# Vertical take-off flying wing for observation

**Who needs it and why**
- Survey and border teams watch long stretches of country from small clearings. They have no runway, catapult or net.
- They want an unarmed reconnaissance drone: a flying wing that takes off and lands vertically, cruises on its wing and carries a daylight and infrared camera.

**Flight targets**
- Payload: 5 kg, camera included.
- Take-off mass: 50 kg at most, full of fuel or charge. This is the operating permit's limit.
- Endurance: 12 hours with the standard camera.
- Hover: at least 4 minutes in each flight, for take-off and landing together.
- Strength: 3 g in manoeuvres and gusts, and a touchdown with the whole weight on one corner.
- After a total loss of power it must come down slowly enough to be recovered.

**Camera**
- Turns all round without end, and looks from 20 degrees up to straight down.

**Size and handling**
- Span: 5.5 m at most.
- Travels in a van. No piece of the dismantled aircraft may be longer than 3 m.
- Two people rig it in the field with hand tools.
- On level ground only its feet touch, and the camera stays at least 100 mm clear.

**Environment**
- Outdoors, -20 to 50 °C, with rain and dust.

**Must work with**
- The teams' ground chargers, which serve 44.4 V systems and charge to 50.4 V.
- Petrol, if fuel is carried. It is the only fuel at the sites.

**Volume and maker**
- 60 aircraft a year.
- The maker is a light sheet-metal and machine shop. It can't lay up fibre composites, and the volume doesn't carry hard moulding tools for large parts.

## Design

**What 50 kg and 12 hours ask**

The aircraft weighs 490 N. I assume a lift-to-drag ratio of 12 at 23 m/s and a propeller efficiency of 0.65. Cruise then takes 490 / 12 × 23 / 0.65 = 1.45 kW at the shaft. Hover takes several times that, but only for minutes.

Batteries alone lose. Twelve hours is 17 kWh, and lithium packs that hold 977 Wh in 5.3 kg would weigh 94 kg. A petrol generator feeding electric cruise motors would lose about a quarter of the power on the way. So a petrol engine turns a pusher directly, and separate electric rotors do the lifting. They stand still in cruise.

**Four discs round a swept wing**

Four 660 mm rotors stand at the ends of two booms, 672 mm from the centreline. Each front rotor clears the leading edge by 41 mm and each rear one the trailing edge by 50 mm, so they can hardly grow.

Ideal hover power is T^1.5 / √(2 × 1.225 × 0.342). With a figure of merit of 0.7, four rotors at 123 N need 8.5 kW at their shafts. With motors and controllers at 87 %, that is about 220 A at 44.4 V. Eighty per cent of the 22 Ah packs lasts 4.8 minutes. Rotors of 500 mm would draw 290 A and last 3.6 minutes, which fails the brief.

With the centre of mass at its forward limit, a front rotor lifts 131 N. That takes about 4.9 N m, against a motor rated at 4.8 continuous and 8.3 peak. Hover is short, but the motor's heat at 50 °C is to be tested. Full thrust is estimated at 190 N a rotor, 1.55 times the weight in all. Diagonal rotors turn the same way, so their torques cancel.

**Balance without a tail**

A flying wing has little room for error. I estimate the neutral point at y = 0 to +14, y running aft, and the mean chord at 652 mm. The lift packs are the heaviest thing I can move. They slide forward through windows in the front frame to y = -475, which puts the centre of mass near y = -49, a margin of at least 49 / 652 = 7.5 %. Ballast would do the same, but 50 kg leaves none to spare. The tank sits near the centre of mass, so burning petrol hardly shifts it.

The permitted range is y = -45 to -65. A 5 kg camera would pull the balance to about -75, so the packs are then strapped behind the front frame, 137 mm further aft, which brings it back to about -60.

**Wings that pull off**

At 3 g each wing panel lifts about 570 N at 0.88 m from its root, or 500 N m with no relief for its own weight. A 7075-T6 tube, ground to 44.32 mm, slides 260 mm into a sleeve across the body. Its section modulus is 2,130 mm³, so it sees 235 MPa at the sleeve's mouth, about half its yield. At the lock screw's holes, 80 mm further in, the net section sees about 200 MPa; fatigue there is still to be worked out. One M6 screw keeps each wing on, and a 10 mm pin sets its incidence.

Outboard of the joiner the main spar takes over. It is a bent channel of 1.21 mm sheet, as deep as the wing. Its 22 mm flanges alone would see about 150 MPa where the joiner ends, sweep included. The web brings that down to about 95, against a yield of at least 160, and the skins relieve them.

**Light skins without lay-up**

Printed nylon skins of 1.5 mm would add about 2.3 kg to the wings, half the petrol. The skins are 5052-H32 aluminium instead, 0.38 mm on the wings and 0.46 mm on the body, stretch-pressed from laser-cut blanks. Pressing needs open shapes, so wings, body, winglets and elevons each have two half shells, joined behind the nose seam by bonded straps or liners. Bent stringers stiffen the wing skins against buckling.

Wing ribs and body frames are laser-cut phenolic laminate, and tabs and slots locate most of them for bonding. Shapes that close on themselves, such as the winglet bends, pods, spine and servo boxes, are sintered PA12 and need no tool. The tank is rotationally moulded HDPE.

**Booms, pods and legs**

Each boom is 44.45 mm square 6061-T6 tube with a 1.2 mm wall. A touchdown on one rear leg puts 490 N at 594 mm from the nearest pylon screw. That is 291 N m, or about 125 MPa at the screw holes, which is more than full rotor thrust gives. A milled plate carries motor and leg, and its cheeks run 42 mm into the boom, bonded and riveted.

The legs hold the chord plane 340 mm up. The pusher's tips then clear the ground by 52 mm and the camera by 140 mm.

**The engine on rubber**

The 60 cc twin gives 6.1 N m at 7,000 rpm, or 4.5 kW. That covers cruise, the 500 W generator and a climb. Four rubber mounts hold it, each with a bolt right through, so torn rubber doesn't free the engine. Two bent bearers lead its load into ribs bonded to both shells.

**Torque at the small axes**

The pusher's 300 mm pitch limits speed to about 35 m/s, or 750 Pa. An inner elevon is 0.055 m² with a 92 mm chord. At a hinge coefficient of 0.5 it needs 1.9 N m, and its servo holds 3 N m through equal 40 mm arms.

The camera ball turns on direct-drive motors and thin ball bearings. Taking 1.5 kg and reaching 120 degrees a second in 0.1 s, tilt needs 0.09 N m plus 0.04 for two seals, against 0.2. The rest allows the ball's centre of mass to lie 4 mm off its axis, and that balance isn't worked out yet. Pan has 0.35 N m. The throttle's disc is balanced about its spindle, so its 0.3 N m servo meets little more than friction.

**Current, petrol and leads**

Two six-cell packs in series give 44.4 V and suit the chargers. Full thrust draws about 450 A, so each wing plug carries 225 A through 250 A contacts. Lift leads run ahead of the spar and inside the booms; servo and lamp leads run behind it. A slip ring feeds the camera. Closed frames part the tank from the batteries and from the ignition, and one hose without a joint runs from the fuel filter to the injector.

Motors, controllers, servos, engine, propellers, cameras and the recovery parachute are bought.

**Building and opening it**

The frames are bonded into the lower shell before the upper one closes it. Engine, tank, camera and avionics follow. In the field the wings slide on, two lock screws go in, and each boom takes four M5 screws. The front hatch lifts off after 14 screws and leaves the parachute's bridle rigged. The packs slide aft and lift out.

**Check against the brief**

- Take-off mass: 50.0 kg by calculation, with nothing to spare, so it is to be confirmed on the scales. Pieces are about 42.5 kg, harness and paint 2.8, and a full 6.4 litre tank 4.7. But petrol may weigh 0.775 kg a litre, which makes that 4.96 and the aircraft 50.3: over the limit. Tank or airframe must lose at least 0.3 kg before release.
- Endurance: missed. At 0.45 kg/kWh cruise burns 0.65 kg an hour, so 4.7 kg lasts about 7 hours. A larger tank would break the mass limit. Twelve hours take 12 × 0.65 = 7.8 kg, so the tank must grow and at least 3.1 kg must come out of the airframe, and more to offset the generator's petrol and the larger tank's own weight; I see no cheap way to that, and ask the buyer whether 7 hours will do for the first aircraft.
- Payload: 5 kg fits the mass and balance limits, at a price. The camera ball is 2.4 kg, and the other 2.6 kg comes off the petrol, which leaves about 3 hours. The camera's deck and dampers are to be tested with 5 kg at 3 g.
- Hover: met by calculation with warm packs, 4.8 minutes. At the forward balance limit the front motors run about 2 % over their continuous rating. Hover with packs at -20 °C is to be tested.
- 3 g: met by calculation in joiner and spar; skins, bonded joints and the spar's flanges against buckling are to be tested. One-corner touchdown: the boom holds it as a static load; the legs, the path through ribs and wing root, and the shock are to be tested.
- Loss of power: a parachute rated for 50 kg; to be tested.
- Camera travel: met. Each front leg hides about 6 degrees of the view, and body, wings and booms hide much of the upward view to the sides and aft.
- Span: met, 5.0 m. Longest piece: met, a wing at 2.65 m from the end of its joiner to the tip of its winglet.
- Rigging by two people: to be tested.
- Ground clearance: met, 140 mm under the camera.
- Temperature, rain and dust: to be tested.
- Chargers: met in voltage, 12 × 4.2 = 50.4 V. The socket takes 12 A, so I ask the buyer for the chargers' current. Petrol: met, but the teams must mix two-stroke oil into it.
- Volume and maker: no fibre is laid up. The cost of the skins' pressing forms and the tank's mould at 60 aircraft a year is still to be worked out.

One more weak spot is mine. Without its camera the aircraft balances near y = -24 and must not fly until 2.4 kg of ballast hangs in the camera's place. A rule alone won't prevent that, so on the ground, but never in flight, the autopilot keeps the lift rotors still until the video computer reports the camera or the ballast plugged in. The ballast goes with each aircraft: a steel disc 130 mm across and 23 mm thick, which takes the camera's four screws under the deck. Its lead has a plug for the camera's socket on the video computer, wired to send the computer's own signal back. The lock is to be tested on the ground, with the rotors off. The ballast, the 0.3 kg saving and a lighter airframe with more petrol aren't in the model that follows yet, and that saving and the buyer's answer on endurance hold up its release. The stability margin itself rests on an estimate until flight tests.

design.py (build123d, millimetres) builds the pieces and their assembly, and ends with product, the parts list, where each made piece names the folder of its shop programs. Its other words: bodies: what moves as one, the first standing still; joins: how the copies of a body hold; joints: a tree, each at 0 in the pose drawn; loops: pins that close a linkage; cables: drawn only; order: each copy with the way it comes from, and how far; show: about six seconds of the product at work; yearly: how many are made in a year; spec: the ratings, loads, sizes and flows of such a product; drives: what moves each axis; tools: tool points with their payload; balances: it walks, flies, swims or balances. Part 1 of 6:

FILE: design.py
"""VTOL flying wing observation drone: four electric lift rotors, a petrol pusher and a camera ball.

x runs along the span (the left wing is at +x), y aft and z up. Sizes of the airframe are measured from the chord plane.
"""
import functools
import math

from build123d import *


CHORD_Z = 340  # the chord plane above the floor, with the aircraft on its legs
AIR = Pos(0, 0, CHORD_Z)
UP, DOWN = 1, -1
BOND = 0.08  # epoxy line between a skin and its frame, where it is thinnest
SEAM = 0.3  # half the gap between two panels

# Plan and section of the wing
NOSE_Y, TAIL_Y, KINK_Y = -700, 290, 272
ROOT_X, TIP_X = 370, 2390  # the wings part from the body and from the winglets here
SWEEP, TAIL_SWEEP, FIN_SWEEP, FIN_TAIL_SWEEP = 26.7, 15.8, 28, 3
BEND_R, FIN_HEIGHT, FIN_CAP = 96, 375, 10
FIN_FOOT = TIP_X + BEND_R * math.pi / 2  # stations run on round the bend and up the winglet
FIN_TOP = FIN_FOOT + FIN_HEIGHT
WING_HALF, FIN_HALF, BACK_HALF, BELLY_HALF = 0.065, 0.05, 0.122, 0.07  # half thicknesses, in chords
CAMBER, CAMBER_SPAN = 0.015, (0.04, 0.78)  # reflexed mean line
TANK_BULGE = 0.022  # of the belly, in chords
SHOULDER, BILGE = (226, 330), (180, 360)  # where back and belly blend into the wing
BODY_STATIONS = [(ROOT_X - SEAM) * k / 28 for k in range(29)]

SKIN, BODY_SKIN, RIM_SHEET = 0.38, 0.46, 0.91
LAP = 0.1  # adhesive between two sheets
BUTT = 0.08  # half the adhesive between the edges of an upper and a lower skin
RIM_DEPTH = BODY_SKIN + LAP + RIM_SHEET
STRAP_DEPTH, BODY_STRAP_JOINT = 11, 80  # of the straps behind the nose seams

# Hatches and spine
HATCHES, HATCH_X, HATCH_SETBACK, HATCH_R = ("front", "aft"), 230, 55, 35
FRONT_HATCH_END, AFT_HATCH = -215, (-195, 175)
RIM_IN, RIM_OUT = 17, 15
HATCH_SCREW_X = HATCH_X - RIM_IN / 2
LID_WIDTH, LID_ENDS, LID_WALL, LID_LAP = 160, (-445, FRONT_HATCH_END - 1.5), 1.4, 6  # the parachute's lid
HOOD, HOOD_FOAM = (26, 3), 11  # length and headroom of the lid's aft end, and the width of the foam in it
SPINE_TOP, SPINE_SLOPE, SPINE_NOSE, SPINE_SEAM, SPINE_WALL = 126, 2.2, -190, 95, 1.6
SPINE_LIP, SEAM_SCREW_Y, SEAM_SCREW_AT = (11, 4, 76), 100.5, (0.36, 0.5, 0.64)  # length, thickness and foot of the lip under the cowl; its screws, in shares of the girth
SPINE_SECTION = [(0, 0), (30, 9), (48, 32), (57, 62), (65, 92), (73, 113), (81, 127), (90, 138)]  # half width, depth
SKIRT, SKIRT_ENDS, SKIRT_LIMIT, SPINE_RIVET_YS = (11, 9, 1.9), (-125, 268), 81.5, (-100, -55, -10, 35, 80)  # the blend at the foot: width, height, edge
WELL_D, WELL_FLOOR, WELL_HOLE, WELL_DRAIN = 50, 90, 37, 5  # the filler stands in a well that drains overboard
SHOULDER_PANEL, HATCH_GRIP, HATCH_GRIP_AT = (131, 160, 200.5, -330), (16, 22, 2.5), (250, -346)  # on the left: width, length, middle
SHOULDER_RIVETS = [(284, -408), (285, -112), (311, -78), (256, 47)]  # each holds a saddle for the harness
BRIDLE_YS, BRIDLE_SHEET, EAR, SHACKLE_D = (-130, 60), 3.04, (20, 9), 5  # ahead of and behind the centre of mass
WEBBING, WEBBING_WIDTH, WEBBING_XS, RISER = 1.5, 12, (8, 22), (0, -49, 950)  # the bridle's aramid legs, and where they meet over the centre of mass under the canopy
COWL_SCREWS = [(s * x, z) for s in (1, -1) for x, z in ((32, 109.5), (68.5, 9.5))]  # where a driver passes the engine
COWL_GAP = 0.9  # it stands off the skin and the hatch's seam, so that it doesn't chafe

# Wing frame
PANEL, THIN_PANEL = 3, 2
RIB_NOSE, RIB_TAIL = 18, 26  # a rib stops short of both edges
SPAR_AT, SPAR_FLANGE, SPAR_SHEET, SPAR_BEND, SPAR_ENDS, RIB_TAB = 0.27, 22, 1.21, 3, (384, 2365.8), 10
SPAR_HOLES = (0.55, 30, 0.9)  # outboard of the boom: their diameter in depths, the least web left beside them, their pitch in depths
STRINGER, STRINGER_START = (10, 14), 379
STRINGER_LENGTHS = {"Long": 1780, "Short": 765}
STRINGERS = {"Long": [(UP, 0.41), (UP, 0.55), (UP, 0.68), (DOWN, 0.39)], "Short": [(DOWN, 0.57)]}  # skin, share of the chord
REAR_SPAR_GAP, REAR_SPAR_ENDS = 22, (375, 2364)
JOINER_Y, JOINER_Z, JOINER_D, JOINER_WALL, JOINER_ENDS = -130, 8, 44.45, 1.6, (110, 692)
JOINER_FIT, JOINER_BLOCK = 44.32, (66, 31)  # the joiner's ground end; the block's height, and its reach behind the joiner's axis
CLEAT, CLEAT_SHEET = (30, 50, 70), 1.52  # leg on the root rib, leg on the spar, height
CLEAT_RIVET, RIB_RIVETS, WEB_RIVETS = 4, [(18, z) for z in (-24, 0, 24)], [(u, z) for u in (10, 28) for z in (-18, 18)]
SLEEVE_D, SLEEVE_WALL, SLEEVE_FIT, SLEEVE_GROUND = 47.625, 1.7, 44.4, 263  # both ends of its bore are ground
LOCK_X, LOCK_BLOCK, LOCK_FLOOR = 290, (58, 63, 15), 29
PIN_Y, PIN_D, PIN_THREAD, PIN_FLANGE, PIN_FLATS = 70, 10, 8, (24, 2.5), 21
PIN_NUT, PIN_NUT_PROUD, PIN_BUSH_D = (16, 34, 15), 0.2, 30  # spigot, flange, length; it stands proud of the rib, so that the pin clamps metal on metal
PLUG_YS, PLUG_Z = (-345, -40), 8  # power plug ahead of the spar, signal plug behind it
PLUGS, PLUG_PLAY = ((48, 22, 26, 18), (44, 18, 14, 7)), 0.7  # width, height, depth and nose; the sockets' contacts float, so that the plugs carry no lift
LEAD_AT, LEAD_HOLE = 0.36, 14  # the way of the servo and lamp leads
COMPASS, COMPASS_Y = (10, 30, 20), 655  # at each wing tip, far from the lift current

# On the outside of the wing
TAPE_ENDS, TAPE_AT, TAPE = (400, 2340), 0.1, 0.3  # the leading edge's guard tape: stations, share of the chord, thickness
SPAR_SCREW_XS, BUMPER_YS, BUMPER = (1504, 1582), (582, 681), (14, 4)

# Elevons and their servos
HINGE_AT, ELEVON_THROW, ELEVON_GAP, ELEVON_LIP = 0.835, 25, 4.5, 4
ELEVONS = {"Inner": (1112, 1706), "Outer": (1733, 2357)}
HORN_CAP, HINGE_BLOCK, HINGE_SLOT, WIRE_D = 8, 26, 6.6, 3
HINGE_BORE, LINER, CRADLE_WALL = 3.02, 1, 2
PUSHROD, CRANK, LINK_OFFSET, LINK_REACH, LINK_THREAD = 120, 40, 7, 20, 9
SERVO, SERVO_X, SERVO_Y, SERVO_LUG = (38, 40, 20), 6, -10, 26  # a standard 20 x 40 case
COVER, COVER_X, COVER_SCREWS = (84, 92), 15, (72, 80)

# Booms, pods and lift rotors
BOOM_X, BOOM_Z, BOOM, BOOM_WALL, BOOM_R = 672, -86, 44.45, 1.2, 6
ROTOR_YS, BOOM_SETBACK = (-778, 752), 55
BOOM_TOP, BOOM_BOTTOM = BOOM_Z + BOOM / 2, BOOM_Z - BOOM / 2
PYLON_YS, PYLON, PYLON_TOP, PYLON_WALL, PYLON_FLOOR = (-230, 130), (30, 80), 2, 2.5, 11
PYLON_SCREW_Y, PYLON_BOLT_Y, PYLON_BOLT_Z, BUSH_D = 28, 20, -8, 7.938
BOOM_PLUG, PLUG_TAIL_D, PLUG_TAIL_Y = (20, 40, 24), 16, 9.5  # the mated pair in the pylon, and the plug's two tails in the boom
BOOM_COVER, BOOM_COVER_Y, BOOM_COVER_SCREWS, BOOM_WINDOW_D = (90, 32), 346, (78, 22), 22  # on the outboard face, over the controller's plugs
BOOM_PATCH, BOOM_PATCH_Y, BOOM_PATCH_SCREWS, BOOM_PATCH_HOLE = (34, 32), 280, (24, 22), 16  # over the controller's service plug
BOOM_VENTS, BOOM_VENT_D, BOOM_SIDE_SCREWS = [(398, 6), (398, -6)], 8, [(175, 13), (175, -13), (415, 8), (430, 13)]
MOTOR_SEAT, PLATE, PLATE_D, PLATE_NECK = -19, 9.5, 54, 44
PLATE_CHEEKS, PLATE_PLUG, PLATE_RIVETS = (36, 31), (41.9, 42, 5), (20, 22)  # the room between the cheeks and their front; the plug's width, length and corner
MOTOR_D, MOTOR_H, MOTOR_PCD, MOTOR_SPIGOT, DRIVER_PCD, SHAFT_D = 64, 58, 40, 16, 38, 10
ESC, ESC_Y, ESC_SCREWS, ESC_STOP = (32, 90, 18), 200, 70, (246.6, 13)  # the controller slides in against a stop screw
ESC_PLUS, ESC_MINUS, ESC_CAN = (0, 17), (0, 9), (-7, 7)  # where its leads leave it, across and up from the boom's axis, clear of that screw's point
POD_PROFILE = [(28, 45), (33, 42), (36.5, 35), (40, 22), (42, 0), (41.3, -14), (39, -28), (35.5, -38), (32, -44), (27, -46)]
POD_WALL, POD_MOUTH, POD_FIN_R, POD_SCREW, POD_SLOTS = 1.8, 50, 7, (26.1, 118, 13), (6, 58, 5, (-90, -28, 28, 90))
POD_FIN = {20: [(5, 44.5), (30, 22), (30, -22), (12, -45.5)], 150: [(19.5, 24.4), (24.4, 19.5), (24.4, -19.5), (19.5, -24.4)]}
POD_SPLIT = MOTOR_SEAT - PLATE
LEG_TOP, LEG_DS, FOOT_HEIGHT = -38, (75, 52), 8  # the legs keep the pusher 50 mm off the ground
LEG_WALL, LEG_ROOF, LEG_SCREW_R = 1.8, 8, 18
LEG_BOTTOM = FOOT_HEIGHT - CHORD_Z - BOOM_Z
ROTOR_D, ROTOR_Z, HUB, DRIVE_PIN_R, ROTOR_WASHER = 660, 5, (32, 22), 10.5, 1.9
ROTOR_PITCH, PUSHER_PITCH = 381, 300  # neighbouring rotors have opposite hands, so that their torques cancel
ROTOR_BLADE = [(8, 22, 0.55), (40, 38, 0.28), (75, 58, 0.15), (115, 62, 0.12), (160, 57, 0.11), (205, 49, 0.1), (250, 41, 0.1), (295, 30, 0.1), (ROTOR_D / 2, 17, 0.1)]  # radius, chord, thickness
PUSHER_BLADE = [(12, 30, 0.5), (55, 38, 0.3), (100, 51, 0.16), (150, 58, 0.12), (195, 55, 0.11), (240, 45, 0.1), (285, 33, 0.1), (ROTOR_D / 2, 19, 0.1)]
SPINNER = (24, 35, 15)  # diameter, height, straight part

# Centre frame
LONGERON_X, FRAME_YS, FRONT_FRAME_TOP, TAB = 237.5, (-442, -205, 162), 54, 20
DECK_Z, TRAY_Z, FLOOR_Z, SHELF_Z = 5.5, 43, -40.5, -27.5  # mid-planes of the camera deck, avionics tray, battery floor and battery shelves
FLOOR_TABS, DECK_TABS, SIDE_TAB_Y = (-50, 50), (-215, -70, 70, 215), -490  # in the cross frames, and of deck and shelves in the longerons
DECK_RIB_X, DECK_SETBACK = 95, (24, 8)  # the deck's edge lies so far behind the leading edge, inboard and ahead of the lift packs
DAMPER, TRAY_POST = (15, 15), (7, 20, 6)  # the post's flats, length and stud
TRAY_DAMPERS, TRAY_X = [(s * x, y) for s in (1, -1) for x, y in ((64, -572), (202, -497))], 211
# The lift packs set the balance: they slide forward through the front frame and under the tray, against stops on the deck
BATTERY, BATTERY_X, BATTERY_Y, BATTERY_STRAP_Y, BATTERY_TRIM = (91, 198, 64), 146, -475, -425, 84
SHELF_FRONT, TAIL_STRAP_Z, TAIL_STRAP_SLOT = -545, 25, 58  # the strap's slots lie so far to each side of the pack's middle
BAY_Y, BAY_STRAPS = -338, (-395, -305)
PARACHUTE, PARACHUTE_FOOT, BACKUP, BACKUP_X, BACKUP_Y = (140, 190, 132), 10, (20, 112, 68), 86, -350
BUS_SHEET, BUS_ZS, BUS_SCREWS, BUS_FIXING = 2.28, (48, 22), [(-13, 0), (0, 18), (13, 0)], (0, 6)
TERMINAL_BLOCK, PEDESTAL, TERMINAL_COVER_X = (92, 92, 22), 9, 36
LUG_RING, LUG_REACH, LUG_D = 2.2, 26, 9
SWITCH_BOX, SWITCH_X, SWITCH_Z = (96, 34, 22), 150, 74
FRAME_GROMMETS, FRAME_GROMMET_D = [(82, 84), (-80, -14)], 16
BOARD, BOARD_AT, BOARD_HOLES, SPACER = (134, 80, 1.6), (114, -489), (124, 70), 10
BOARD_PLUGS = {"Generator": (20, 34.5), "Backup": (40, -34), "Right wing": (39, 34.5), "Left wing": (39, -6), "Pilot A": (-51, 34.5), "Pilot B": (-28, 34.5),
               "Video": (-11.2, 34.5), "Camera": (2.2, 34.5), "Radio": (-48, -34), "Parachute": (-32, -34)}
AVIONICS = {"Autopilot": ((92, 40, 22), (0, -470)), "Radio": ((48, 80, 20), (-81, -492)), "Video computer": ((62, 70, 28), (-144, -485))}
BELLY_Y, ANTENNA_X, BUTTON_X, BUTTON_YS, SERVICE_X, SERVICE_YS = -178, 70, 278, (-300, -346), 270, (-350, -300)
RANGEFINDER, RANGEFINDER_Z = (40, 20, 30), -50
GNSS_YS, GNSS_D = (-5, 60), 36
TANK_X, TANK_WALL, TANK_R, TANK_RAIL_X, TANK_STRAP_X, NECK_Y, NECK_TOP, PUMP_Z = 180, 3, 12, 110, 150, -62, 101, -4
TANK_BELT_Y, BELT_SLOTS, RAIL_TRIM = -5, (50, 68), (7, 6, 2)  # the slots lie so far under the tank's top; the trim's width, height and back
TANK_PORTS, TANK_PORT_D, VENT_Y = {"Outlet": (40, 26), "Vent": (110, -135), "Level": (-70, -45)}, 12, -188  # all in its top; where the vent leaves the belly
DRAINS = [(0, -235, 6), (0, 170, 8)] + [(s * x, y, d) for s in (1, -1) for x, y, d in (
    (100, -220, 6), (32, -197, 6), (60, 150, 10), (120, 170, 8), (18, 225, 16))]  # battery bay, tank bay and its vents, engine bay and its air inlets
LIMBER_XS, LIMBER_D = (-112, 0, 112), 10  # the nose bay drains through the front frame
TANK_PROFILE = [(-170, 34), (-170, 82), (-90, 72), (50, 45), (50, -43), (-106.1, -58), (-106.1, 34)]
PROBE_Z, PROBE_D, PROBE_LENGTH, PROBE_SOCKET = 22, 14, 305, (-668, -600)  # the air data probe in the nose

# Engine
ENGINE_Y, ENGINE_Z, PUSHER_Y, PUSHER_HUB, PUSHER_PCD, PUSHER_TILT, PUSHER_WASHER = 392, 42, 540, (50, 24), 36, 1.3, 3.04
FIREWALL, MOUNT_SQUARE, MOUNT_HOLE, FIREWALL_SCREWS = 2.28, 56, 14, (58, 14)
ISOLATOR, REBOUND, ISOLATOR_SLEEVE, SNUBBER = (24, 20), (22, 8), (6.2, 9, 1.5), (6.4, 24, 2)  # rubber behind the firewall and ahead of it; bore, outside, flange
ISOLATOR_FREE, REBOUND_FREE = 22, 9  # their lengths before the bolt is tightened; both are drawn squeezed
FIREWALL_HOLES, FIREWALL_HOLE_D = [(0, 98), (0, ENGINE_Z)], 22
FIREWALL_VENTS, FIREWALL_VENT_D = [(-24, 97), (24, 97), (0, 70), (0, 14)], 14  # the pusher draws the cowl's air out here
BEARER_X, BEARER_SHEET, BEARER_FLANGE, BEARER_TOE, BEARER_SCREWS = 46, 3.04, 26, 31, [(60, 11), (60, -11)]
BEARER_EDGE = [(196, 20), (222, 84), (280, 84), (280, 3), (255, -2), (176, -22), (176, 20)]  # between the two bends
ENGINE_RIB, ENGINE_RIB_ENDS, ENGINE_RIB_SCREWS = 6, (172, 262), [(184, 0), (232, 3)]
ENGINE_BOX, ENGINE_BOX_AT, PUMP = (56, 44, 18), (240, 56), (44, 26, 26)
PUMP_FILTER, PUMP_BARB = (-12, 16, 30), 12  # its place along the pump, diameter and length
CASE_D, GENERATOR_D, PORT_Z = 72, 136, 38
INTAKE_X, INTAKE_Y, THROTTLE_Z, FILTER, FILTER_TOP = -8, 8, 86, (56, 46), 164
SILENCER_X, SILENCER_Z, SILENCER_ENDS, SILENCER_D, SILENCER_WALL, SILENCER_CAP = 60, 76, (-67, 63), 44.45, 1.2, 1.52
STACK_Y, STACK_D, STACK_WALL, STACK_TOP, STACK_SPIGOT = -45, 25.4, 1.6, 194, (23.8, 6)
NECK_D, EXHAUST_FLANGE, EXHAUST_SCREWS = 19.05, (68, 26, 4.76), 54

# Camera ball, measured from its centre
BALL_Y, BALL_Z, BALL_R, DRUM_X, CHEEK_X, YOKE_D, YOKE_TOP = -540, -114, 86, 61, 72, 156, 92
WINDOWS = {"Daylight": (26, 16, 56), "Infrared": (-22, -26, 58), "Spotter": (-42, 8, 11), "Rangefinder": (-20, 20, (19, 30))}
GLASS, FRONT_WALL, REAR_WALL, DRUM_SCREW_Z, CHEEK_SCREW_R = 2, 3.5, 2, 75, 38
INFRARED_FLAT, TILT_SEAL = 23, (54, 60, 4)  # the pane's flat top, from its middle
CAMERA_WELL, WELL_FOAM = (89, 1.2), (73, 90, 6)  # radius and wall; bore, outside and height
BENCH_X, BENCH_Y, BENCH_SHEET, BENCH_BAND, TRUNNION_PCD = 49, 40, 3.04, 44, 32
BENCH_SCREWS = [(0, 43), (24, -45)]
SENSOR_SCREWS = {"Daylight": [(25, 4), (25, 28)], "Infrared": [(-22, -38), (-22, -14)], "Rangefinder": [(-20, 11), (-20, 29)], "Controller": [(13, -22), (35, -22)]}
TILT_CUP_X, YOKE_SCREWS = 56, [(s * 68, y) for s in (1, -1) for y in (-18, 18)]
YOKE_PEGS, PEG_D = [(s * 66, y) for s in (1, -1) for y in (-30, 30)], 4
PAN_BASE, PAN_HEIGHT, PAN_DAMPER_R, PAN_CAP, PAN_CAP_R = 99, 47, 50, 3.04, 33.5
TILT_RANGE, STOP_R, STOP_ANGLE, STOP_D, STOP_OVERRUN = (-20, 90), 47, -60, 6, 3  # a peg on the drum runs in a groove of the yoke


# ---------------------------------------------------------------- The outer surface

def tan(degrees):
    return math.tan(math.radians(degrees))


def blend(x, start, end):
    """Falls smoothly from 1 at start to 0 at end."""
    t = min(max((x - start) / (end - start), 0), 1)
    return 1 - t * t * (3 - 2 * t)


def leading(x):
    return NOSE_Y + min(x, FIN_FOOT) * tan(SWEEP) + max(x - FIN_FOOT, 0) * tan(FIN_SWEEP)


def trailing(x):
    if x < ROOT_X:
        return TAIL_Y + (KINK_Y - TAIL_Y) * x / ROOT_X
    arc = FIN_FOOT - TIP_X
    turn = min(max(x - TIP_X, 0), arc)
    eased = (tan(FIN_TAIL_SWEEP) - tan(TAIL_SWEEP)) * turn ** 2 / (2 * arc)
    return KINK_Y + (min(x, FIN_FOOT) - ROOT_X) * tan(TAIL_SWEEP) + eased + max(x - FIN_FOOT, 0) * tan(FIN_TAIL_SWEEP)


def chord_y(x, share):
    return leading(x) + share * (trailing(x) - leading(x))


def thickness(u):
    """The four-digit NACA thickness form, 1 at its fullest; u is the root of the share of the chord."""
    s = u * u
    return (0.2969 * u - 0.126 * s - 0.3516 * s ** 2 + 0.2843 * s ** 3 - 0.1036 * s ** 4) / 0.1


def outer_point(x, u, side):
    s, wing = u * u, blend(x, TIP_X, FIN_FOOT)
    q = min(max((s - CAMBER_SPAN[0]) / (CAMBER_SPAN[1] - CAMBER_SPAN[0]), 0), 1)
    z = side * (FIN_HALF + (WING_HALF - FIN_HALF) * wing) * thickness(u) + CAMBER * wing * (q / 0.4) ** 2 * ((1 - q) / 0.6) ** 3
    if side == UP:
        z += blend(x, *SHOULDER) * (BACK_HALF * thickness(u) - z)
    else:
        z -= blend(x, *BILGE) * (BELLY_HALF * thickness(u) + TANK_BULGE * (1.5 * s) ** 4 * (3 - 3 * s) ** 2 + z)
    return x, chord_y(x, s), z * (trailing(x) - leading(x))


def normal(x, u, side, step=1e-4):
    here = outer_point(x, u, side)
    a = [q - p for p, q in zip(here, outer_point(x + step, u, side))]
    b = [q - p for p, q in zip(outer_point(x, u - step, side), outer_point(x, u + step, side))]
    n = (a[1] * b[2] - a[2] * b[1], -a[0] * b[2], a[0] * b[1])
    return [side * v / math.hypot(*n) for v in n]


def skin_point(x, u, side, depth):
    """The point of station x that lies depth under the outer surface."""
    (_, y, z), (nx, ny, nz) = outer_point(x, u, side), normal(x, u, side)
    return x, y - depth * ny / (1 - nx * nx), z - depth * nz / (1 - nx * nx)


def root_of(rising, low, high):
    for _ in range(32):
        middle = (low + high) / 2
        low, high = (middle, high) if rising(middle) < 0 else (low, middle)
    return low


def profile(x, side, depth=0.0, start=0.0, count=28, edge=0.0):
    """One side of the section, from the nose to where it comes within edge of the chord plane again."""
    end = root_of(lambda u: edge - side * skin_point(x, u, side, depth)[2], 0.6, 1.03)
    points = [skin_point(x, start + (end - start) * k / count, side, depth) for k in range(count + 1)]
    return [(x, y, side * edge if k == count else 0 if k == start == 0 else z) for k, (_, y, z) in enumerate(points)]


def root_at(x, y, side, depth=0.0):
    return root_of(lambda u: skin_point(x, u, side, depth)[1] - y, 0, 1.03)


def height(x, y, side, depth=0.0):
    return skin_point(abs(x), root_at(abs(x), y, side, depth), side, depth)[2]


def seat(x, y, side, depth=0.0):
    """A place on the surface, or depth under it, whose z points outward."""
    nx, ny, nz = normal(abs(x), root_at(abs(x), y, side), side)
    out = Vector(nx * ((x > 0) - (x < 0)), ny, nz).normalized()
    return Plane(Vector(x, y, height(x, y, side)) - out * depth, Vector(0, 1, 0).cross(out) * side, out).location


def curve(points):
    return Edge.make_spline([Vector(*p) for p in points], parameters=list(range(len(points))))


def ring(*runs):
    """A face whose outline follows these runs of points, each a smooth curve, with straight lines between them."""
    edges = []
    for run, after in zip(runs, runs[1:] + runs[:1]):
        edges += [curve(run)] if len(run) > 1 else []
        if math.dist(run[-1], after[0]) > 1e-6:
            edges.append(Edge.make_line(run[-1], after[0]))
    return Face(Wire(edges))


def trimmed_edge(x, side, outer, inner):
    """A sheet is trimmed upright where it meets its mate, so the trailing edge is twice this height."""
    return side * height(x, profile(x, side, inner, count=1, edge=BUTT)[-1][1], side, outer)


def sheet_section(x, side, outer, inner):
    nose = lambda depth: root_of(lambda u: side * skin_point(x, u, side, depth)[2] - BUTT, 0, 0.1)
    return ring(profile(x, side, outer, nose(outer), edge=trimmed_edge(x, side, outer, inner)), profile(x, side, inner, nose(inner), edge=BUTT)[::-1])


def full_section(x, depth=0.0, bent=False):
    """The whole section of a printed piece; bent lays it where it lies in the bend of the winglet."""
    runs = profile(x, UP, depth, edge=SKIN), profile(x, DOWN, depth, edge=SKIN)[::-1]
    runs[1][-1] = runs[0][0]
    return ring(*([on_bend(*p) for p in run] if bent else run for run in runs))


def on_bend(x, y, z):
    angle = min(max(x - TIP_X, 0) / BEND_R, math.pi / 2)
    return min(x, TIP_X) + (BEND_R - z) * math.sin(angle), y, BEND_R - (BEND_R - z) * math.cos(angle) + max(x - FIN_FOOT, 0)


@functools.cache
def body_sheet(side, outer, inner):
    """The centre body's surface as a sheet between two depths."""
    with BuildPart() as part:
        loft([sheet_section(x, side, outer, inner) for x in BODY_STATIONS])
        mirror(about=Plane.YZ)
    return part.part


@functools.cache
def body_back(gap):
    with BuildPart() as part:
        loft([ring(profile(x, UP, -gap)) for x in BODY_STATIONS[:10]])
        mirror(about=Plane.YZ)
    return part.part


# ---------------------------------------------------------------- Features and places that recur

BASE = (Align.CENTER, Align.CENTER, Align.MIN)
CUT, KEEP = Mode.SUBTRACT, Mode.INTERSECT
HERE, FLIP = Location(), Rot(180, 0, 0)
TAPPING_PILOT = 2.3


def facing(origin, z):
    return Plane(origin, z_dir=z).location


def opposite(place, flip="x"):
    """The same place on the other wing, for a piece that is symmetric along its own axis flip, or mirrored along it."""
    plane = Plane(place)
    origin, x, z = (Vector(-v.X, v.Y, v.Z) for v in (plane.origin, plane.x_dir, plane.z_dir))
    return Plane(origin, -x if flip == "x" else x, -z if flip == "z" else z).location


def both(*places, flip="x"):
    return [*places, *(opposite(place, flip) for place in places)]


def on(places, points, z=0.0, turn=HERE):
    """Each of these points, at height z, in each of these places."""
    return [place * Pos(x, y, z) * turn for place in places for x, y in points]


def at(places, z=0.0, turn=HERE):
    return on(places, [(0, 0)], z, turn)


def under(place, depth):
    return (place * Pos(0, 0, -depth)).position


def frame_at(y):
    return Plane.XZ.offset(-y).location


def circle_of(radius, count, start=0):
    return [(radius * math.cos(a), radius * math.sin(a)) for a in (math.radians(start + 360 * k / count) for k in range(count))]


def corners(width, length, x=0, y=0):
    return [(x + i * width / 2, y + j * length / 2) for i in (-1, 1) for j in (-1, 1)]


def rod(d, start, end, mode=Mode.ADD):
    """A round boss or hole between two points."""
    way = Vector(end) - Vector(start)
    with Locations(facing(start, way)):
        Cylinder(d / 2, way.length, align=BASE, mode=mode)


def block(xs, ys, zs, mode=Mode.ADD):
    """A block or pocket between these limits."""
    with Locations((sum(xs) / 2, sum(ys) / 2, sum(zs) / 2)):
        Box(*(abs(b - a) for a, b in (xs, ys, zs)), mode=mode)


def holes(d, points, z0, z1):
    with Locations(*[(x, y, (z0 + z1) / 2) for x, y in points]):
        Cylinder(d / 2, abs(z1 - z0), mode=CUT)


def outline(points, radius=0):
    with BuildSketch() as sketch:
        with BuildLine():
            Polyline(*points, close=True)
        make_face()
        if radius:
            fillet(sketch.vertices(), radius)
    return sketch.sketch if sketch.sketch.faces()[0].normal_at().Z > 0 else Sketch([-sketch.sketch.faces()[0]])


def turned(points, mode=Mode.ADD):
    """Revolves (radius, z) points about z."""
    revolve(Plane.XZ * outline(points), Axis.Z, mode=mode)


def mirrored(piece, about=Plane.YZ):
    with BuildPart() as part:
        mirror(piece, about=about)
    return part.part


def cut_from_panel(sketch, thick):
    with BuildPart() as part:
        extrude(sketch, thick / 2, both=True)
    return part.part


def tube(d, wall, length):
    with BuildPart() as part:
        with BuildSketch():
            Circle(d / 2)
            Circle(d / 2 - wall, mode=CUT)
        extrude(amount=length)
    return part.part


def collar(bore, d, z0, z1):
    with BuildPart() as part:
        turned([(bore / 2, z0), (d / 2, z0), (d / 2, z1), (bore / 2, z1)])
    return part.part


# ---------------------------------------------------------------- Centre body: skins, hatches and spine

def hatch_corners(which, grow=0.0):
    """The corners of the front opening, the aft one or both together, grown all round."""
    x, nose = HATCH_X + grow, HATCH_SETBACK - grow / math.cos(math.radians(SWEEP))
    half = [(x, AFT_HATCH[0] - grow if which == "aft" else leading(x) + nose), (x, (FRONT_HATCH_END if which == "front" else AFT_HATCH[1]) + grow)]
    return [(0, NOSE_Y + nose)] * (which != "aft") + half + [(-u, v) for u, v in half[::-1]]


def hatch_plan(which, grow=0.0):
    return outline(hatch_corners(which, grow), HATCH_R + grow)


def lid_plan(inset=0.0, run_on=0.0):
    """The lid, or with inset and run_on the notch for it in the front hatch."""
    x, front, back = LID_WIDTH / 2 - inset, LID_ENDS[0] + inset, LID_ENDS[1] + run_on
    with BuildSketch() as plan:
        add(outline([(-x, front), (x, front), (x, back), (-x, back)]))
        fillet(vertices().group_by(Axis.Y)[0], 25 - inset)
    return plan.sketch


FRONT_HATCH_SCREWS = [(s * x, y) for s in (1, -1) for x, y in (
    *((x, leading(x) + HATCH_SETBACK + 9.5) for x in range(35, 195, 53)), (HATCH_SCREW_X, -460), (HATCH_SCREW_X, -290), (130, FRONT_HATCH_END - RIM_IN / 2))]
AFT_HATCH_SCREWS = [(s * HATCH_SCREW_X, y) for s in (1, -1) for y in (-150, -10, 125)]
HATCH_SCREWS = FRONT_HATCH_SCREWS + AFT_HATCH_SCREWS
ENGINE_SLOT = (BEARER_X + 0.5, AFT_HATCH[1] + RIM_OUT + 1)  # half width and front end, under the cowl
ANTENNA_SEATS = [seat(s * ANTENNA_X, BELLY_Y, DOWN) for s in (1, -1)]
BUTTON_SEATS = [seat(BUTTON_X, y, UP) for y in BUTTON_YS]  # arming and ignition stop, on the left shoulder
SERVICE_SEATS = [seat(SERVICE_X, y, DOWN) for y in SERVICE_YS]  # master switch and charging socket
VENT_SEAT = seat(TANK_PORTS["Vent"][0], VENT_Y, DOWN)
PANEL_HOLE, GROMMET_D, VENT_HOLE = 12.2, 8, 10
SHOULDER_SEATS = [seat(s * x, y, UP) for s in (1, -1) for x, y in SHOULDER_RIVETS]
BRIDLE_X = LONGERON_X + THIN_PANEL / 2 + LAP + BRIDLE_SHEET / 2
GNSS_LEAD = (0, sum(GNSS_YS) / 2)


def pierce(d, places):
    with Locations(*places):
        Cylinder(d / 2, 12, mode=CUT)


def ear_slots():
    """For the ears of the bridle plates."""
    with BuildSketch() as plan:
        with Locations(*[(s * BRIDLE_X, y) for s in (1, -1) for y in BRIDLE_YS]):
            SlotOverall(EAR[0] + 5, BRIDLE_SHEET + 1.5, rotation=90)
    return plan.sketch


def make_upper_shell():
    with BuildPart() as part:
        add(body_sheet(UP, 0, BODY_SKIN))
        for which in HATCHES:
            extrude(hatch_plan(which), 150, mode=CUT)
        block((-ENGINE_SLOT[0], ENGINE_SLOT[0]), (ENGINE_SLOT[1], TAIL_Y + 5), (-5, 60), CUT)
        rod(PROBE_D + 0.5, (0, NOSE_Y - 10, PROBE_Z), (0, NOSE_Y + 30, PROBE_Z), CUT)
        pierce(PANEL_HOLE, BUTTON_SEATS)
        pierce(3.2, SHOULDER_SEATS)
        extrude(ear_slots(), 150, mode=CUT)
    return part.part


def circles(*found):
    with BuildSketch() as plan:
        for x, y, d in found:
            with Locations((x, y)):
                Circle(d / 2)
    return plan.sketch


BELLY_HOLES = [(0, BALL_Y, YOKE_D + 20), (LOCK_X, JOINER_Y, 14), (-LOCK_X, JOINER_Y, 14), (0, FRAME_YS[1] + PANEL / 2 + RANGEFINDER[1] / 2, 30),
               *DRAINS]  # camera, wing locks, rangefinder, drains and vents
AFT_HATCH_HOLES = [(0, NECK_Y, 46), (*GNSS_LEAD, 14)]  # filler neck and antenna leads


def make_lower_shell():
    with BuildPart() as part:
        add(body_sheet(DOWN, 0, BODY_SKIN))
        extrude(circles(*BELLY_HOLES), -100, mode=CUT)
        pierce(PANEL_HOLE, ANTENNA_SEATS + SERVICE_SEATS)
        pierce(VENT_HOLE, [VENT_SEAT])
    return part.part


def make_hatch_rim():
    """The doubler under both openings, on which the hatches lie."""
    with BuildPart() as part:
        add(body_sheet(UP, BODY_SKIN + LAP, RIM_DEPTH))
        extrude(hatch_plan("both", RIM_OUT), 150, mode=KEEP)
        for which in HATCHES:
            extrude(hatch_plan(which, -RIM_IN), 150, mode=CUT)
        pierce(4.2, [seat(x, y, UP) for x, y in HATCH_SCREWS])  # for M3 clinch nuts
        extrude(ear_slots(), 150, mode=CUT)
    return part.part


def make_front_hatch():
    """The parachute's notch is open aft, so that the hatch lifts off with the lid and leaves the bridle rigged."""
    with BuildPart() as part:
        add(body_sheet(UP, 0, BODY_SKIN))
        extrude(hatch_plan("front", -4 * SEAM), 150, mode=KEEP)
        extrude(lid_plan(LID_LAP, 10), 150, mode=CUT)
        pierce(3.6, [seat(x, y, UP) for x, y in FRONT_HATCH_SCREWS])
    return part.part


def make_aft_hatch():
    with BuildPart() as part:
        add(body_sheet(UP, 0, BODY_SKIN))
        extrude(hatch_plan("aft", -4 * SEAM), 150, mode=KEEP)
        pierce(3.6, [seat(x, y, UP) for x, y in AFT_HATCH_SCREWS])
        extrude(circles(*AFT_HATCH_HOLES), 150, mode=CUT)
        pierce(3.1, SPINE_RIVETS)
    return part.part


def roof(half, ys, low, high):
    """A slab under the lid's aft end, between two heights over the body's back."""
    section = lambda y: ring(*([(x, y, height(x, y, UP) + rise)] for rise, xs in ((low, (-half, 0, half)), (high, (half, 0, -half))) for x in xs))
    with BuildPart() as part:
        loft([section(y) for y in ys], ruled=True)
    return part.part


def make_parachute_lid():
    """Its aft end is a hood, under which the bridle leaves, facing aft and downhill."""
    (length, room), back = HOOD, LID_ENDS[1]
    with BuildPart() as part:
        add(body_sheet(UP, -LAP - LID_WALL, -LAP))
        add(roof(LID_WIDTH / 2 + 1, (back - length, back + 1), LID_WALL / 2, room + LID_WALL))
        extrude(lid_plan(), 150, mode=KEEP)
        add(roof(LID_WIDTH / 2 - LID_LAP, (back - length + 2, back + 1), -2, room), mode=CUT)
    return part.part


def make_lid_foam():
    """Drawn as it is squeezed between hood and rim, and round the four legs of the bridle."""
    ys, floor = (LID_ENDS[1] - 1.5 - HOOD_FOAM, LID_ENDS[1] - 1.5), -BODY_SKIN - LAP
    with BuildPart() as part:
        add(roof(LID_WIDTH / 2 - LID_LAP, ys, floor - 0.3, HOOD[1]))
        for x in (s * x for s in (1, -1) for x in WEBBING_XS):
            with Locations(seat(x, sum(ys) / 2, UP)):
                Box(WEBBING_WIDTH, 2 * HOOD_FOAM, 2 * (WEBBING + LAP), mode=CUT)
    return part.part


def make_hatch_grip():
    with BuildPart() as part:
        with BuildSketch():
            RectangleRounded(*HATCH_GRIP[:2], 4)
        extrude(amount=HATCH_GRIP[2])
        fillet(part.edges().group_by(Axis.Z)[-1], 1.5)
    return part.part


def make_shoulder_panel():
    """Bonded to the front hatch, and comes off with it."""
    width, length, x, y = SHOULDER_PANEL
    with BuildPart() as part:
        add(body_sheet(UP, -LAP - 1, -LAP))
        extrude(outline([corners(width, length, x, y)[k] for k in (0, 2, 3, 1)], 20), 150, mode=KEEP)
        pierce(8, [seat(u, v, UP) for u, v in FRONT_HATCH_SCREWS if u == HATCH_SCREW_X and abs(v - y) < length / 2])
    return part.part


def spine_top(y):
    return SPINE_TOP - (TAIL_Y - y) * tan(SPINE_SLOPE) - 12 * max((SPINE_NOSE + 80 - y) / 80, 0) ** 2


def spine_line(y):
    return [(-x, spine_top(y) - d) for x, d in SPINE_SECTION[:0:-1]] + [(x, spine_top(y) - d) for x, d in SPINE_SECTION]


def spine_section(y, wall=0.0):
    line = spine_line(y)
    ways = [Vector(b[0] - a[0], b[1] - a[1]).normalized() for a, b in zip(line[:1] + line, line[1:] + line[-1:])]
    return ring([(x + wall * t.Y, y, z - wall * t.X) for (x, z), t in zip(line, ways)])


def spine_foot(y, rise=0.0):
    """The point of the spine's left flank that lies so far above the body's back."""
    flank = curve([(x, y, z) for x, z in spine_line(y)])
    return flank.position_at(root_of(lambda t: height(flank.position_at(t).X, y, UP) + rise - flank.position_at(t).Z, 0.5, 1))


def skirt_section(y, side):
    """The blend between the spine's flank and the body's back, which runs out in a flange."""
    width, high, edge = SKIRT
    top, foot = spine_foot(y, high), spine_foot(y)
    reach = min(width, SKIRT_LIMIT - foot.X)
    knee = spine_foot(y, edge + 1.2).X + 0.22 * reach
    at = lambda x, rise: (side * x, y, height(x, y, UP) + rise)
    return ring([at(top.X - 0.2, high - 0.4), at(knee, edge + 1.2), at(foot.X + 0.6 * reach, edge + 0.1), at(foot.X + reach, edge)], [at(foot.X + reach, -2)], [at(top.X - 3, -2)])


SPINE_RIVETS = [seat(s * round(spine_foot(y).X + SKIRT[0] - 5, 1), y, UP) for s in (1, -1) for y in SPINE_RIVET_YS]
RIVET_GRIP = 2


def spine_shell(stations, gap):
    start, end = max(stations[0], SKIRT_ENDS[0]), min(stations[-1], SKIRT_ENDS[1])
    with BuildPart() as part:
        loft([spine_section(y) for y in stations])
        for side in (1, -1):
            loft([skirt_section(start + (end - start) * k / 6, side) for k in range(7)])
        loft([spine_section(y, SPINE_WALL) for y in stations], mode=CUT)
        block((-100, 100), (SPINE_NOSE - 5, TAIL_Y + 5), (-60, 1), CUT)
        add(body_back(gap), mode=CUT)
    return part.part


def cowl_seat(share):
    """A place on the cowl, just behind its seam, whose z points outward."""
    girth = curve([(x, SEAM_SCREW_Y, z) for x, z in spine_line(SEAM_SCREW_Y)])
    return facing(girth.position_at(share), girth.tangent_at(share).cross(Vector(0, 1, tan(SPINE_SLOPE))))


SEAM_SEATS = [cowl_seat(share) for share in SEAM_SCREW_AT]

def make_spine():
    """Nylon, so that the satellite antennas under it can see the sky. Its end wall keeps the tank's vapour out of the cowl."""
    stations = [SPINE_NOSE + (SPINE_SEAM - SPINE_NOSE) * k / 10 for k in range(11)]
    floor, drain = WELL_FLOOR + THIN_PANEL, WELL_FLOOR + THIN_PANEL + WELL_DRAIN / 2 + 0.3
    with BuildPart() as part:
        add(spine_shell(stations, LAP))
        with BuildPart():
            loft([spine_section(y, SPINE_WALL / 2) for y in (SPINE_SEAM - SPINE_WALL - 0.2, SPINE_SEAM - 0.2)])
            add(body_back(2 * LAP), mode=CUT)
            block((-100, 100), (0, TAIL_Y), (-60, 1), CUT)
        with BuildPart():
            for wall, mode in ((SPINE_WALL + LAP, Mode.ADD), (SPINE_WALL + LAP + SPINE_LIP[1], CUT)):
                loft([spine_section(y, wall) for y in (SPINE_SEAM - 1, SPINE_SEAM + SPINE_LIP[0])], mode=mode)
            block((-100, 100), (0, TAIL_Y), (-60, SPINE_LIP[2]), CUT)
        pierce(TAPPING_PILOT, at(SEAM_SEATS, -SPINE_WALL))
        with BuildPart():
            rod(WELL_D + 2 * SPINE_WALL, (0, NECK_Y, WELL_FLOOR), (0, NECK_Y, SPINE_TOP))
            rod(WELL_DRAIN + 2 * SPINE_WALL, (-60, NECK_Y, drain), (60, NECK_Y, drain))
            loft([spine_section(y, SPINE_WALL / 2) for y in stations[2:8]], mode=KEEP)
        holes(WELL_D, [(0, NECK_Y)], floor, SPINE_TOP)
        holes(WELL_HOLE, [(0, NECK_Y)], WELL_FLOOR, floor)
        rod(WELL_DRAIN, (-44, NECK_Y, drain), (44, NECK_Y, drain), CUT)
        with Locations(*[p * Pos(0, 0, RIVET_GRIP - BODY_SKIN) for p in SPINE_RIVETS]):
            Cylinder(2.9, 3, align=BASE, mode=CUT)
        pierce(3.2, SPINE_RIVETS)
    return part.part


def make_cowl():
    with BuildPart() as part:
        add(spine_shell([SPINE_SEAM + SEAM, TAIL_Y], COWL_GAP))
        for x, z in COWL_SCREWS:
            rod(10, (x, TAIL_Y, z), (x, TAIL_Y - 12, z))
            rod(TAPPING_PILOT, (x, TAIL_Y, z), (x, TAIL_Y - 12, z), CUT)
        pierce(3.4, SEAM_SEATS)
    return part.part


# ---------------------------------------------------------------- Centre body: the frame

def rib_plan(x, thick, start, end, above, below):
    """The outline of a fore-and-aft rib that clears the skins by these depths at both its faces."""
    at_nose = start <= leading(x) + RIB_NOSE
    ys = [start + (end - start) * (1 - math.cos(math.pi * k / 48) if at_nose else k / 24) for k in range(25)]
    top, bottom = ([(y, side * min(side * height(x + e, y, side, depth) for e in (-thick / 2, thick / 2)), 0) for y in ys] for side, depth in ((UP, above), (DOWN, below)))
    return ring(bottom, top[::-1])


def lighten(x, ys, margin=11):
    """Round holes along the middle of a rib."""
    for y in ys:
        top, bottom = height(x, y, UP), height(x, y, DOWN)
        with Locations((y, (top + bottom) / 2)):
            Circle(round((top - bottom) / 2 - margin), mode=CUT)


def cutouts(places, d=None, size=None):
    with Locations(*places):
        Circle(d / 2, mode=CUT) if d else Rectangle(*size, mode=CUT)


def plug_cutouts():
    for y, size in zip(PLUG_YS, PLUGS):
        cutouts([(y, PLUG_Z)], size=(size[0] + 0.2, size[1] + 0.2))


BAY_X = LONGERON_X - THIN_PANEL / 2
ROOT_RIB_X = ROOT_X - 0.5 - PANEL / 2
FRAME_TAB_ZS = (-22, 0, 0)
SLOT = PANEL + 0.2
STRAP = (25, 1.2)
ON_SHELF, BATTERY_XS = SHELF_Z + PANEL / 2, (BATTERY_X, -BATTERY_X)
BATTERY_WAY = BATTERY[0] + 4 * STRAP[1]  # the width of a pack with its two straps
BATTERY_STOP, BATTERY_ROOF = BATTERY_Y - BATTERY[1] / 2, ON_SHELF + BATTERY[2]
POWER_Y, HARNESS_HOLES = -222, [(-405, 45), (190, 3)]


def make_root_frame():
    x = ROOT_RIB_X
    with BuildSketch() as plan:
        add(rib_plan(x, PANEL, leading(x) + RIB_NOSE, trailing(x) - RIB_TAIL, BODY_SKIN + BOND, BODY_SKIN + BOND))
        cutouts([(JOINER_Y, JOINER_Z)], SLEEVE_D + 0.2)
        cutouts([(PIN_Y, 0)], PIN_BUSH_D + 0.3)  # the bush floats here, and is bonded with the wing on
        plug_cutouts()
        lighten(x, (-425, -268, 16, 125))
    return cut_from_panel(plan.sketch, PANEL)


def make_longeron():
    x = LONGERON_X
    with BuildSketch() as plan:
        add(rib_plan(x, THIN_PANEL, leading(x) + RIB_NOSE, trailing(x) - RIB_TAIL, RIM_DEPTH + BOND, BODY_SKIN + BOND))
        cutouts([(JOINER_Y, JOINER_Z)], SLEEVE_D + 0.2)
        cutouts(list(zip(FRAME_YS, FRAME_TAB_ZS)), size=(SLOT, TAB + 0.2))
        cutouts([(SIDE_TAB_Y, z) for z in (DECK_Z, SHELF_Z)], size=(2 * TAB + 0.2, SLOT))
        cutouts([(POWER_Y, z) for z in BUS_ZS] + HARNESS_HOLES, 18)
        with Locations(*[tuple(under(BELT_PLACE, depth))[1:] for depth in BELT_SLOTS]):
            SlotOverall(STRAP[0] + 4, 3.2, rotation=BELT_PLACE.orientation.X, mode=CUT)
        lighten(x, (-315,), 22)
    return cut_from_panel(plan.sketch, THIN_PANEL)


EAR_HOLES = [(y, round(height(BRIDLE_X, y, UP)) + EAR[1]) for y in BRIDLE_YS]


def make_bridle_plate():
    """Rings the joiner sleeve and is bonded to the longeron."""
    (front, front_z), (back, back_z), half = *EAR_HOLES, EAR[0] / 2
    with BuildSketch() as plan:
        add(outline([(front - 30, -22), (front + 25, -22), (front + 45, 15), (back + half, 15), (back + half, back_z + 8), (back - half, back_z + 8), (back - half, 40),
                     (front + 25, 40), (front + half, 60), (front + half, front_z + 8), (front - half, front_z + 8), (front - half, 60), (front - 30, 25)], 6))
        cutouts([(JOINER_Y, JOINER_Z)], SLEEVE_D + 0.2)
        cutouts(EAR_HOLES, SHACKLE_D + 0.5)
    return cut_from_panel(plan.sketch, BRIDLE_SHEET)


def frame_plan(index, top=None):
    """A cross frame between the longerons, with a tab for each; it reaches up to the hatch rim, or to top."""
    y, xs = FRAME_YS[index], [BAY_X * k / 10 for k in range(11)]
    upper, lower = ([(x, side * min(side * height(x, y + e, side, depth) for e in (-PANEL / 2, PANEL / 2)), 0) for x in xs]
                    for side, depth in ((UP, RIM_DEPTH + BOND), (DOWN, BODY_SKIN + BOND)))
    with BuildSketch() as plan:
        add(ring(lower, upper[::-1]) if top is None else ring(lower, [(BAY_X, top, 0)], [(0, top, 0)]))
        with Locations((LONGERON_X, FRAME_TAB_ZS[index])):
            Rectangle(THIN_PANEL, TAB)
        mirror(about=Plane.YZ)
    return plan.sketch


def make_front_frame():
    """A lift pack passes through each window: the sill carries its shelf, and the lintel holds it down."""
    sill, lintel = SHELF_Z - PANEL / 2, BATTERY_ROOF + RAIL_TRIM[2]
    with BuildSketch() as plan:
        add(frame_plan(0, FRONT_FRAME_TOP))
        cutouts([(x, FLOOR_Z) for x in FLOOR_TABS] + [(x, DECK_Z) for x in DECK_TABS], size=(TAB + 0.2, SLOT))
        cutouts([(x, (sill + lintel) / 2) for x in BATTERY_XS], size=(BATTERY_WAY, lintel - sill))
        fillet(vertices().filter_by(lambda v: abs(v.Y - lintel) < 0.01), 2)
        with Locations(*[(x + k * TAIL_STRAP_SLOT, TAIL_STRAP_Z) for x in BATTERY_XS for k in (1, -1)]):
            SlotOverall(STRAP[0] + 4, 3.2, rotation=90, mode=CUT)
        with GridLocations(80, 46, 2, 2), Locations((0, DECK_Z)):
            SlotOverall(66, 24, mode=CUT)
        cutouts([(x, height(x, FRAME_YS[0], DOWN)) for x in LIMBER_XS], LIMBER_D)
    return cut_from_panel(plan.sketch, PANEL)


def screw_pair(size, x=0, y=0):
    """The two fixing screws of a boxed unit, along its longer side."""
    return [(x + k * (size[0] / 2 - 8), y) if size[0] >= size[1] else (x, y + k * (size[1] / 2 - 8)) for k in (-1, 1)]


MAIN_FRAME_SCREWS = [p for s in (1, -1) for p in screw_pair(SWITCH_BOX, s * SWITCH_X, SWITCH_Z)]


def make_main_frame():
    """A closed wall between the batteries and the tank."""
    with BuildSketch() as plan:
        add(frame_plan(1))
        cutouts([(x, FLOOR_Z) for x in FLOOR_TABS] + [(x, SHELF_Z) for x in BATTERY_XS], size=(TAB + 0.2, SLOT))
        cutouts(MAIN_FRAME_SCREWS + screw_pair(RANGEFINDER, 0, RANGEFINDER_Z), 3.4)
        cutouts(FRAME_GROMMETS, FRAME_GROMMET_D)
    return cut_from_panel(plan.sketch, PANEL)


CABLE_WAYS, CABLE_WAY_D = [(s * MOUNT_SQUARE / 2, ENGINE_Z - MOUNT_SQUARE / 2) for s in (1, -1)], 14


def make_rear_frame():
    """A closed wall between the petrol's joints and the ignition."""
    with BuildSketch() as plan:
        add(frame_plan(2))
        cutouts([(s * x, z) for s in (1, -1) for x, z in BEARER_SCREWS], 4.5)
        cutouts(screw_pair(PUMP, 0, PUMP_Z), 3.4)
        cutouts(CABLE_WAYS, CABLE_WAY_D)  # for the driver, then for the hose and the pump's lead
    return cut_from_panel(plan.sketch, PANEL)


PAN_DAMPERS = circle_of(PAN_DAMPER_R, 4, 45)
SOCKET_SCREWS = [(s * 15, -640) for s in (1, -1)]


def make_camera_deck():
    """Notched for the lift packs, which stop against the ends of the notches."""
    back, stop = FRAME_YS[0] - PANEL / 2, BATTERY_STOP - RAIL_TRIM[2]
    edge = [(DECK_RIB_X, DECK_SETBACK[0]), (BATTERY_X, DECK_SETBACK[1]), (BAY_X, DECK_SETBACK[1])]
    half = [(20, PROBE_SOCKET[0]), *((x, leading(x) + setback) for x, setback in edge), (BAY_X, back)]
    with BuildSketch() as plan:
        add(outline(half + [(-x, y) for x, y in half[::-1]]))
        with Locations(*[(s * LONGERON_X, SIDE_TAB_Y) for s in (1, -1)]):
            Rectangle(THIN_PANEL, 2 * TAB)
        with Locations(*[(x, FRAME_YS[0]) for x in DECK_TABS]):
            Rectangle(TAB, PANEL)
        with Locations(*[(x, stop + BATTERY[1] / 2) for x in BATTERY_XS]):
            RectangleRounded(BATTERY_WAY, BATTERY[1], 3, mode=CUT)
        cutouts([(0, BALL_Y)], 80)
        cutouts([(x, BALL_Y + y) for x, y in PAN_DAMPERS] + TRAY_DAMPERS, 4.5)
        cutouts(SOCKET_SCREWS, 3.4)
    return cut_from_panel(plan.sketch, PANEL)


def make_deck_rib():
    """Stands on the belly beside the camera, and carries the deck."""
    start, end, top = leading(DECK_RIB_X) + RIB_TAIL, FRAME_YS[0] - PANEL / 2, DECK_Z - PANEL / 2
    belly = [(y, height(DECK_RIB_X + PANEL / 2, y, DOWN, BODY_SKIN + BOND), 0) for y in (start + (end - start) * (k / 10) ** 1.5 for k in range(11))]
    return cut_from_panel(ring(belly, [(end, top, 0)], [(start, top, 0)]), PANEL)


def make_avionics_tray():
    with BuildSketch() as plan:
        add(outline([(TRAY_X, -447), (TRAY_X, -513), (47, -594), (47, -494), (-47, -494), (-47, -594), (-TRAY_X, -513), (-TRAY_X, -447)], 5))
        cutouts(TRAY_DAMPERS, 4.5)
        cutouts(corners(*BOARD_HOLES, *BOARD_AT) + [p for size, at in AVIONICS.values() for p in screw_pair(size, *at)], 3.4)
        cutouts([(BOARD_AT[0] + k * 26, BOARD_AT[1]) for k in (1, -1)], 44)
    return cut_from_panel(plan.sketch, THIN_PANEL)


def make_battery_floor():
    """Carries the parachute and the backup battery."""
    front, back = FRAME_YS[0] + PANEL / 2, FRAME_YS[1] - PANEL / 2
    with BuildSketch() as plan:
        with Locations((0, (front + back) / 2)):
            Rectangle(2 * BACKUP_X + BACKUP[0] + 24, back - front)
        with Locations(*[(x, y) for x in FLOOR_TABS for y in FRAME_YS[:2]]):
            Rectangle(TAB, PANEL)
        edges = [(k * (PARACHUTE[0] / 2 + 1.5), y) for k in (1, -1) for y in BAY_STRAPS] + [(BACKUP_X + k * (BACKUP[0] / 2 + 1.5), BACKUP_Y) for k in (1, -1)]
        cutouts(edges, size=(3.2, STRAP[0] + 2))
        with Locations((0, (front + back) / 2)), GridLocations(0, 56, 1, 4):
            RectangleRounded(104, 42, 10, mode=CUT)
    return cut_from_panel(plan.sketch, PANEL)


def make_battery_shelf():
    """Its head lies between deck rib and longeron, and its tail runs through the front frame to the main frame.

    With a camera of the full payload the pack is strapped aft, behind the front frame, in both pairs of notches..
    """
    shoulder, back, inboard = FRAME_YS[0] - PANEL / 2, FRAME_YS[1] - PANEL / 2, DECK_RIB_X + PANEL / 2
    left, right = (BATTERY_X + k * (BATTERY_WAY - 0.2) / 2 for k in (-1, 1))
    with BuildSketch() as plan:
        add(outline([(inboard, SHELF_FRONT), (BAY_X, SHELF_FRONT), (BAY_X, shoulder), (right, shoulder), (right, back), (left, back), (left, shoulder), (inboard, shoulder)]))
        with Locations((LONGERON_X, SIDE_TAB_Y)):
            Rectangle(THIN_PANEL, 2 * TAB)
        with Locations((BATTERY_X, FRAME_YS[1])):
            Rectangle(TAB, PANEL)
        cutouts([(BATTERY_X + k * (BATTERY[0] / 2 + 1.5), y) for k in (1, -1) for y in (BATTERY_STRAP_Y, BAY_STRAPS[1])], size=(3.2, STRAP[0] + 2))
        with Locations((BATTERY_X, (SHELF_FRONT + back) / 2)), GridLocations(0, 54, 1, 6):
            RectangleRounded(60, 42, 10, mode=CUT)
    return cut_from_panel(plan.sketch, PANEL)


TANK_FLOOR = [Vector(0, *corner) for corner in TANK_PROFILE[5:3:-1]]
RAIL_PLACE = Plane((TANK_FLOOR[0] + TANK_FLOOR[1]) / 2, (1, 0, 0), Vector(1, 0, 0).cross(TANK_FLOOR[1] - TANK_FLOOR[0])).location  # under the middle of the tank
RAIL_LENGTH = 126


def make_tank_rail():
    """Carries the tank on the belly."""
    start, end = (place.position for place in on([RAIL_PLACE], [(0, k * RAIL_LENGTH / 2) for k in (-1, 1)], -RAIL_TRIM[2]))
    belly = [(y, height(TANK_RAIL_X + PANEL / 2, y, DOWN, BODY_SKIN + BOND), 0) for y in (start.Y + (end.Y - start.Y) * k / 8 for k in range(9))]
    return cut_from_panel(ring(belly, [(end.Y, end.Z, 0)], [(start.Y, start.Z, 0)]), PANEL)
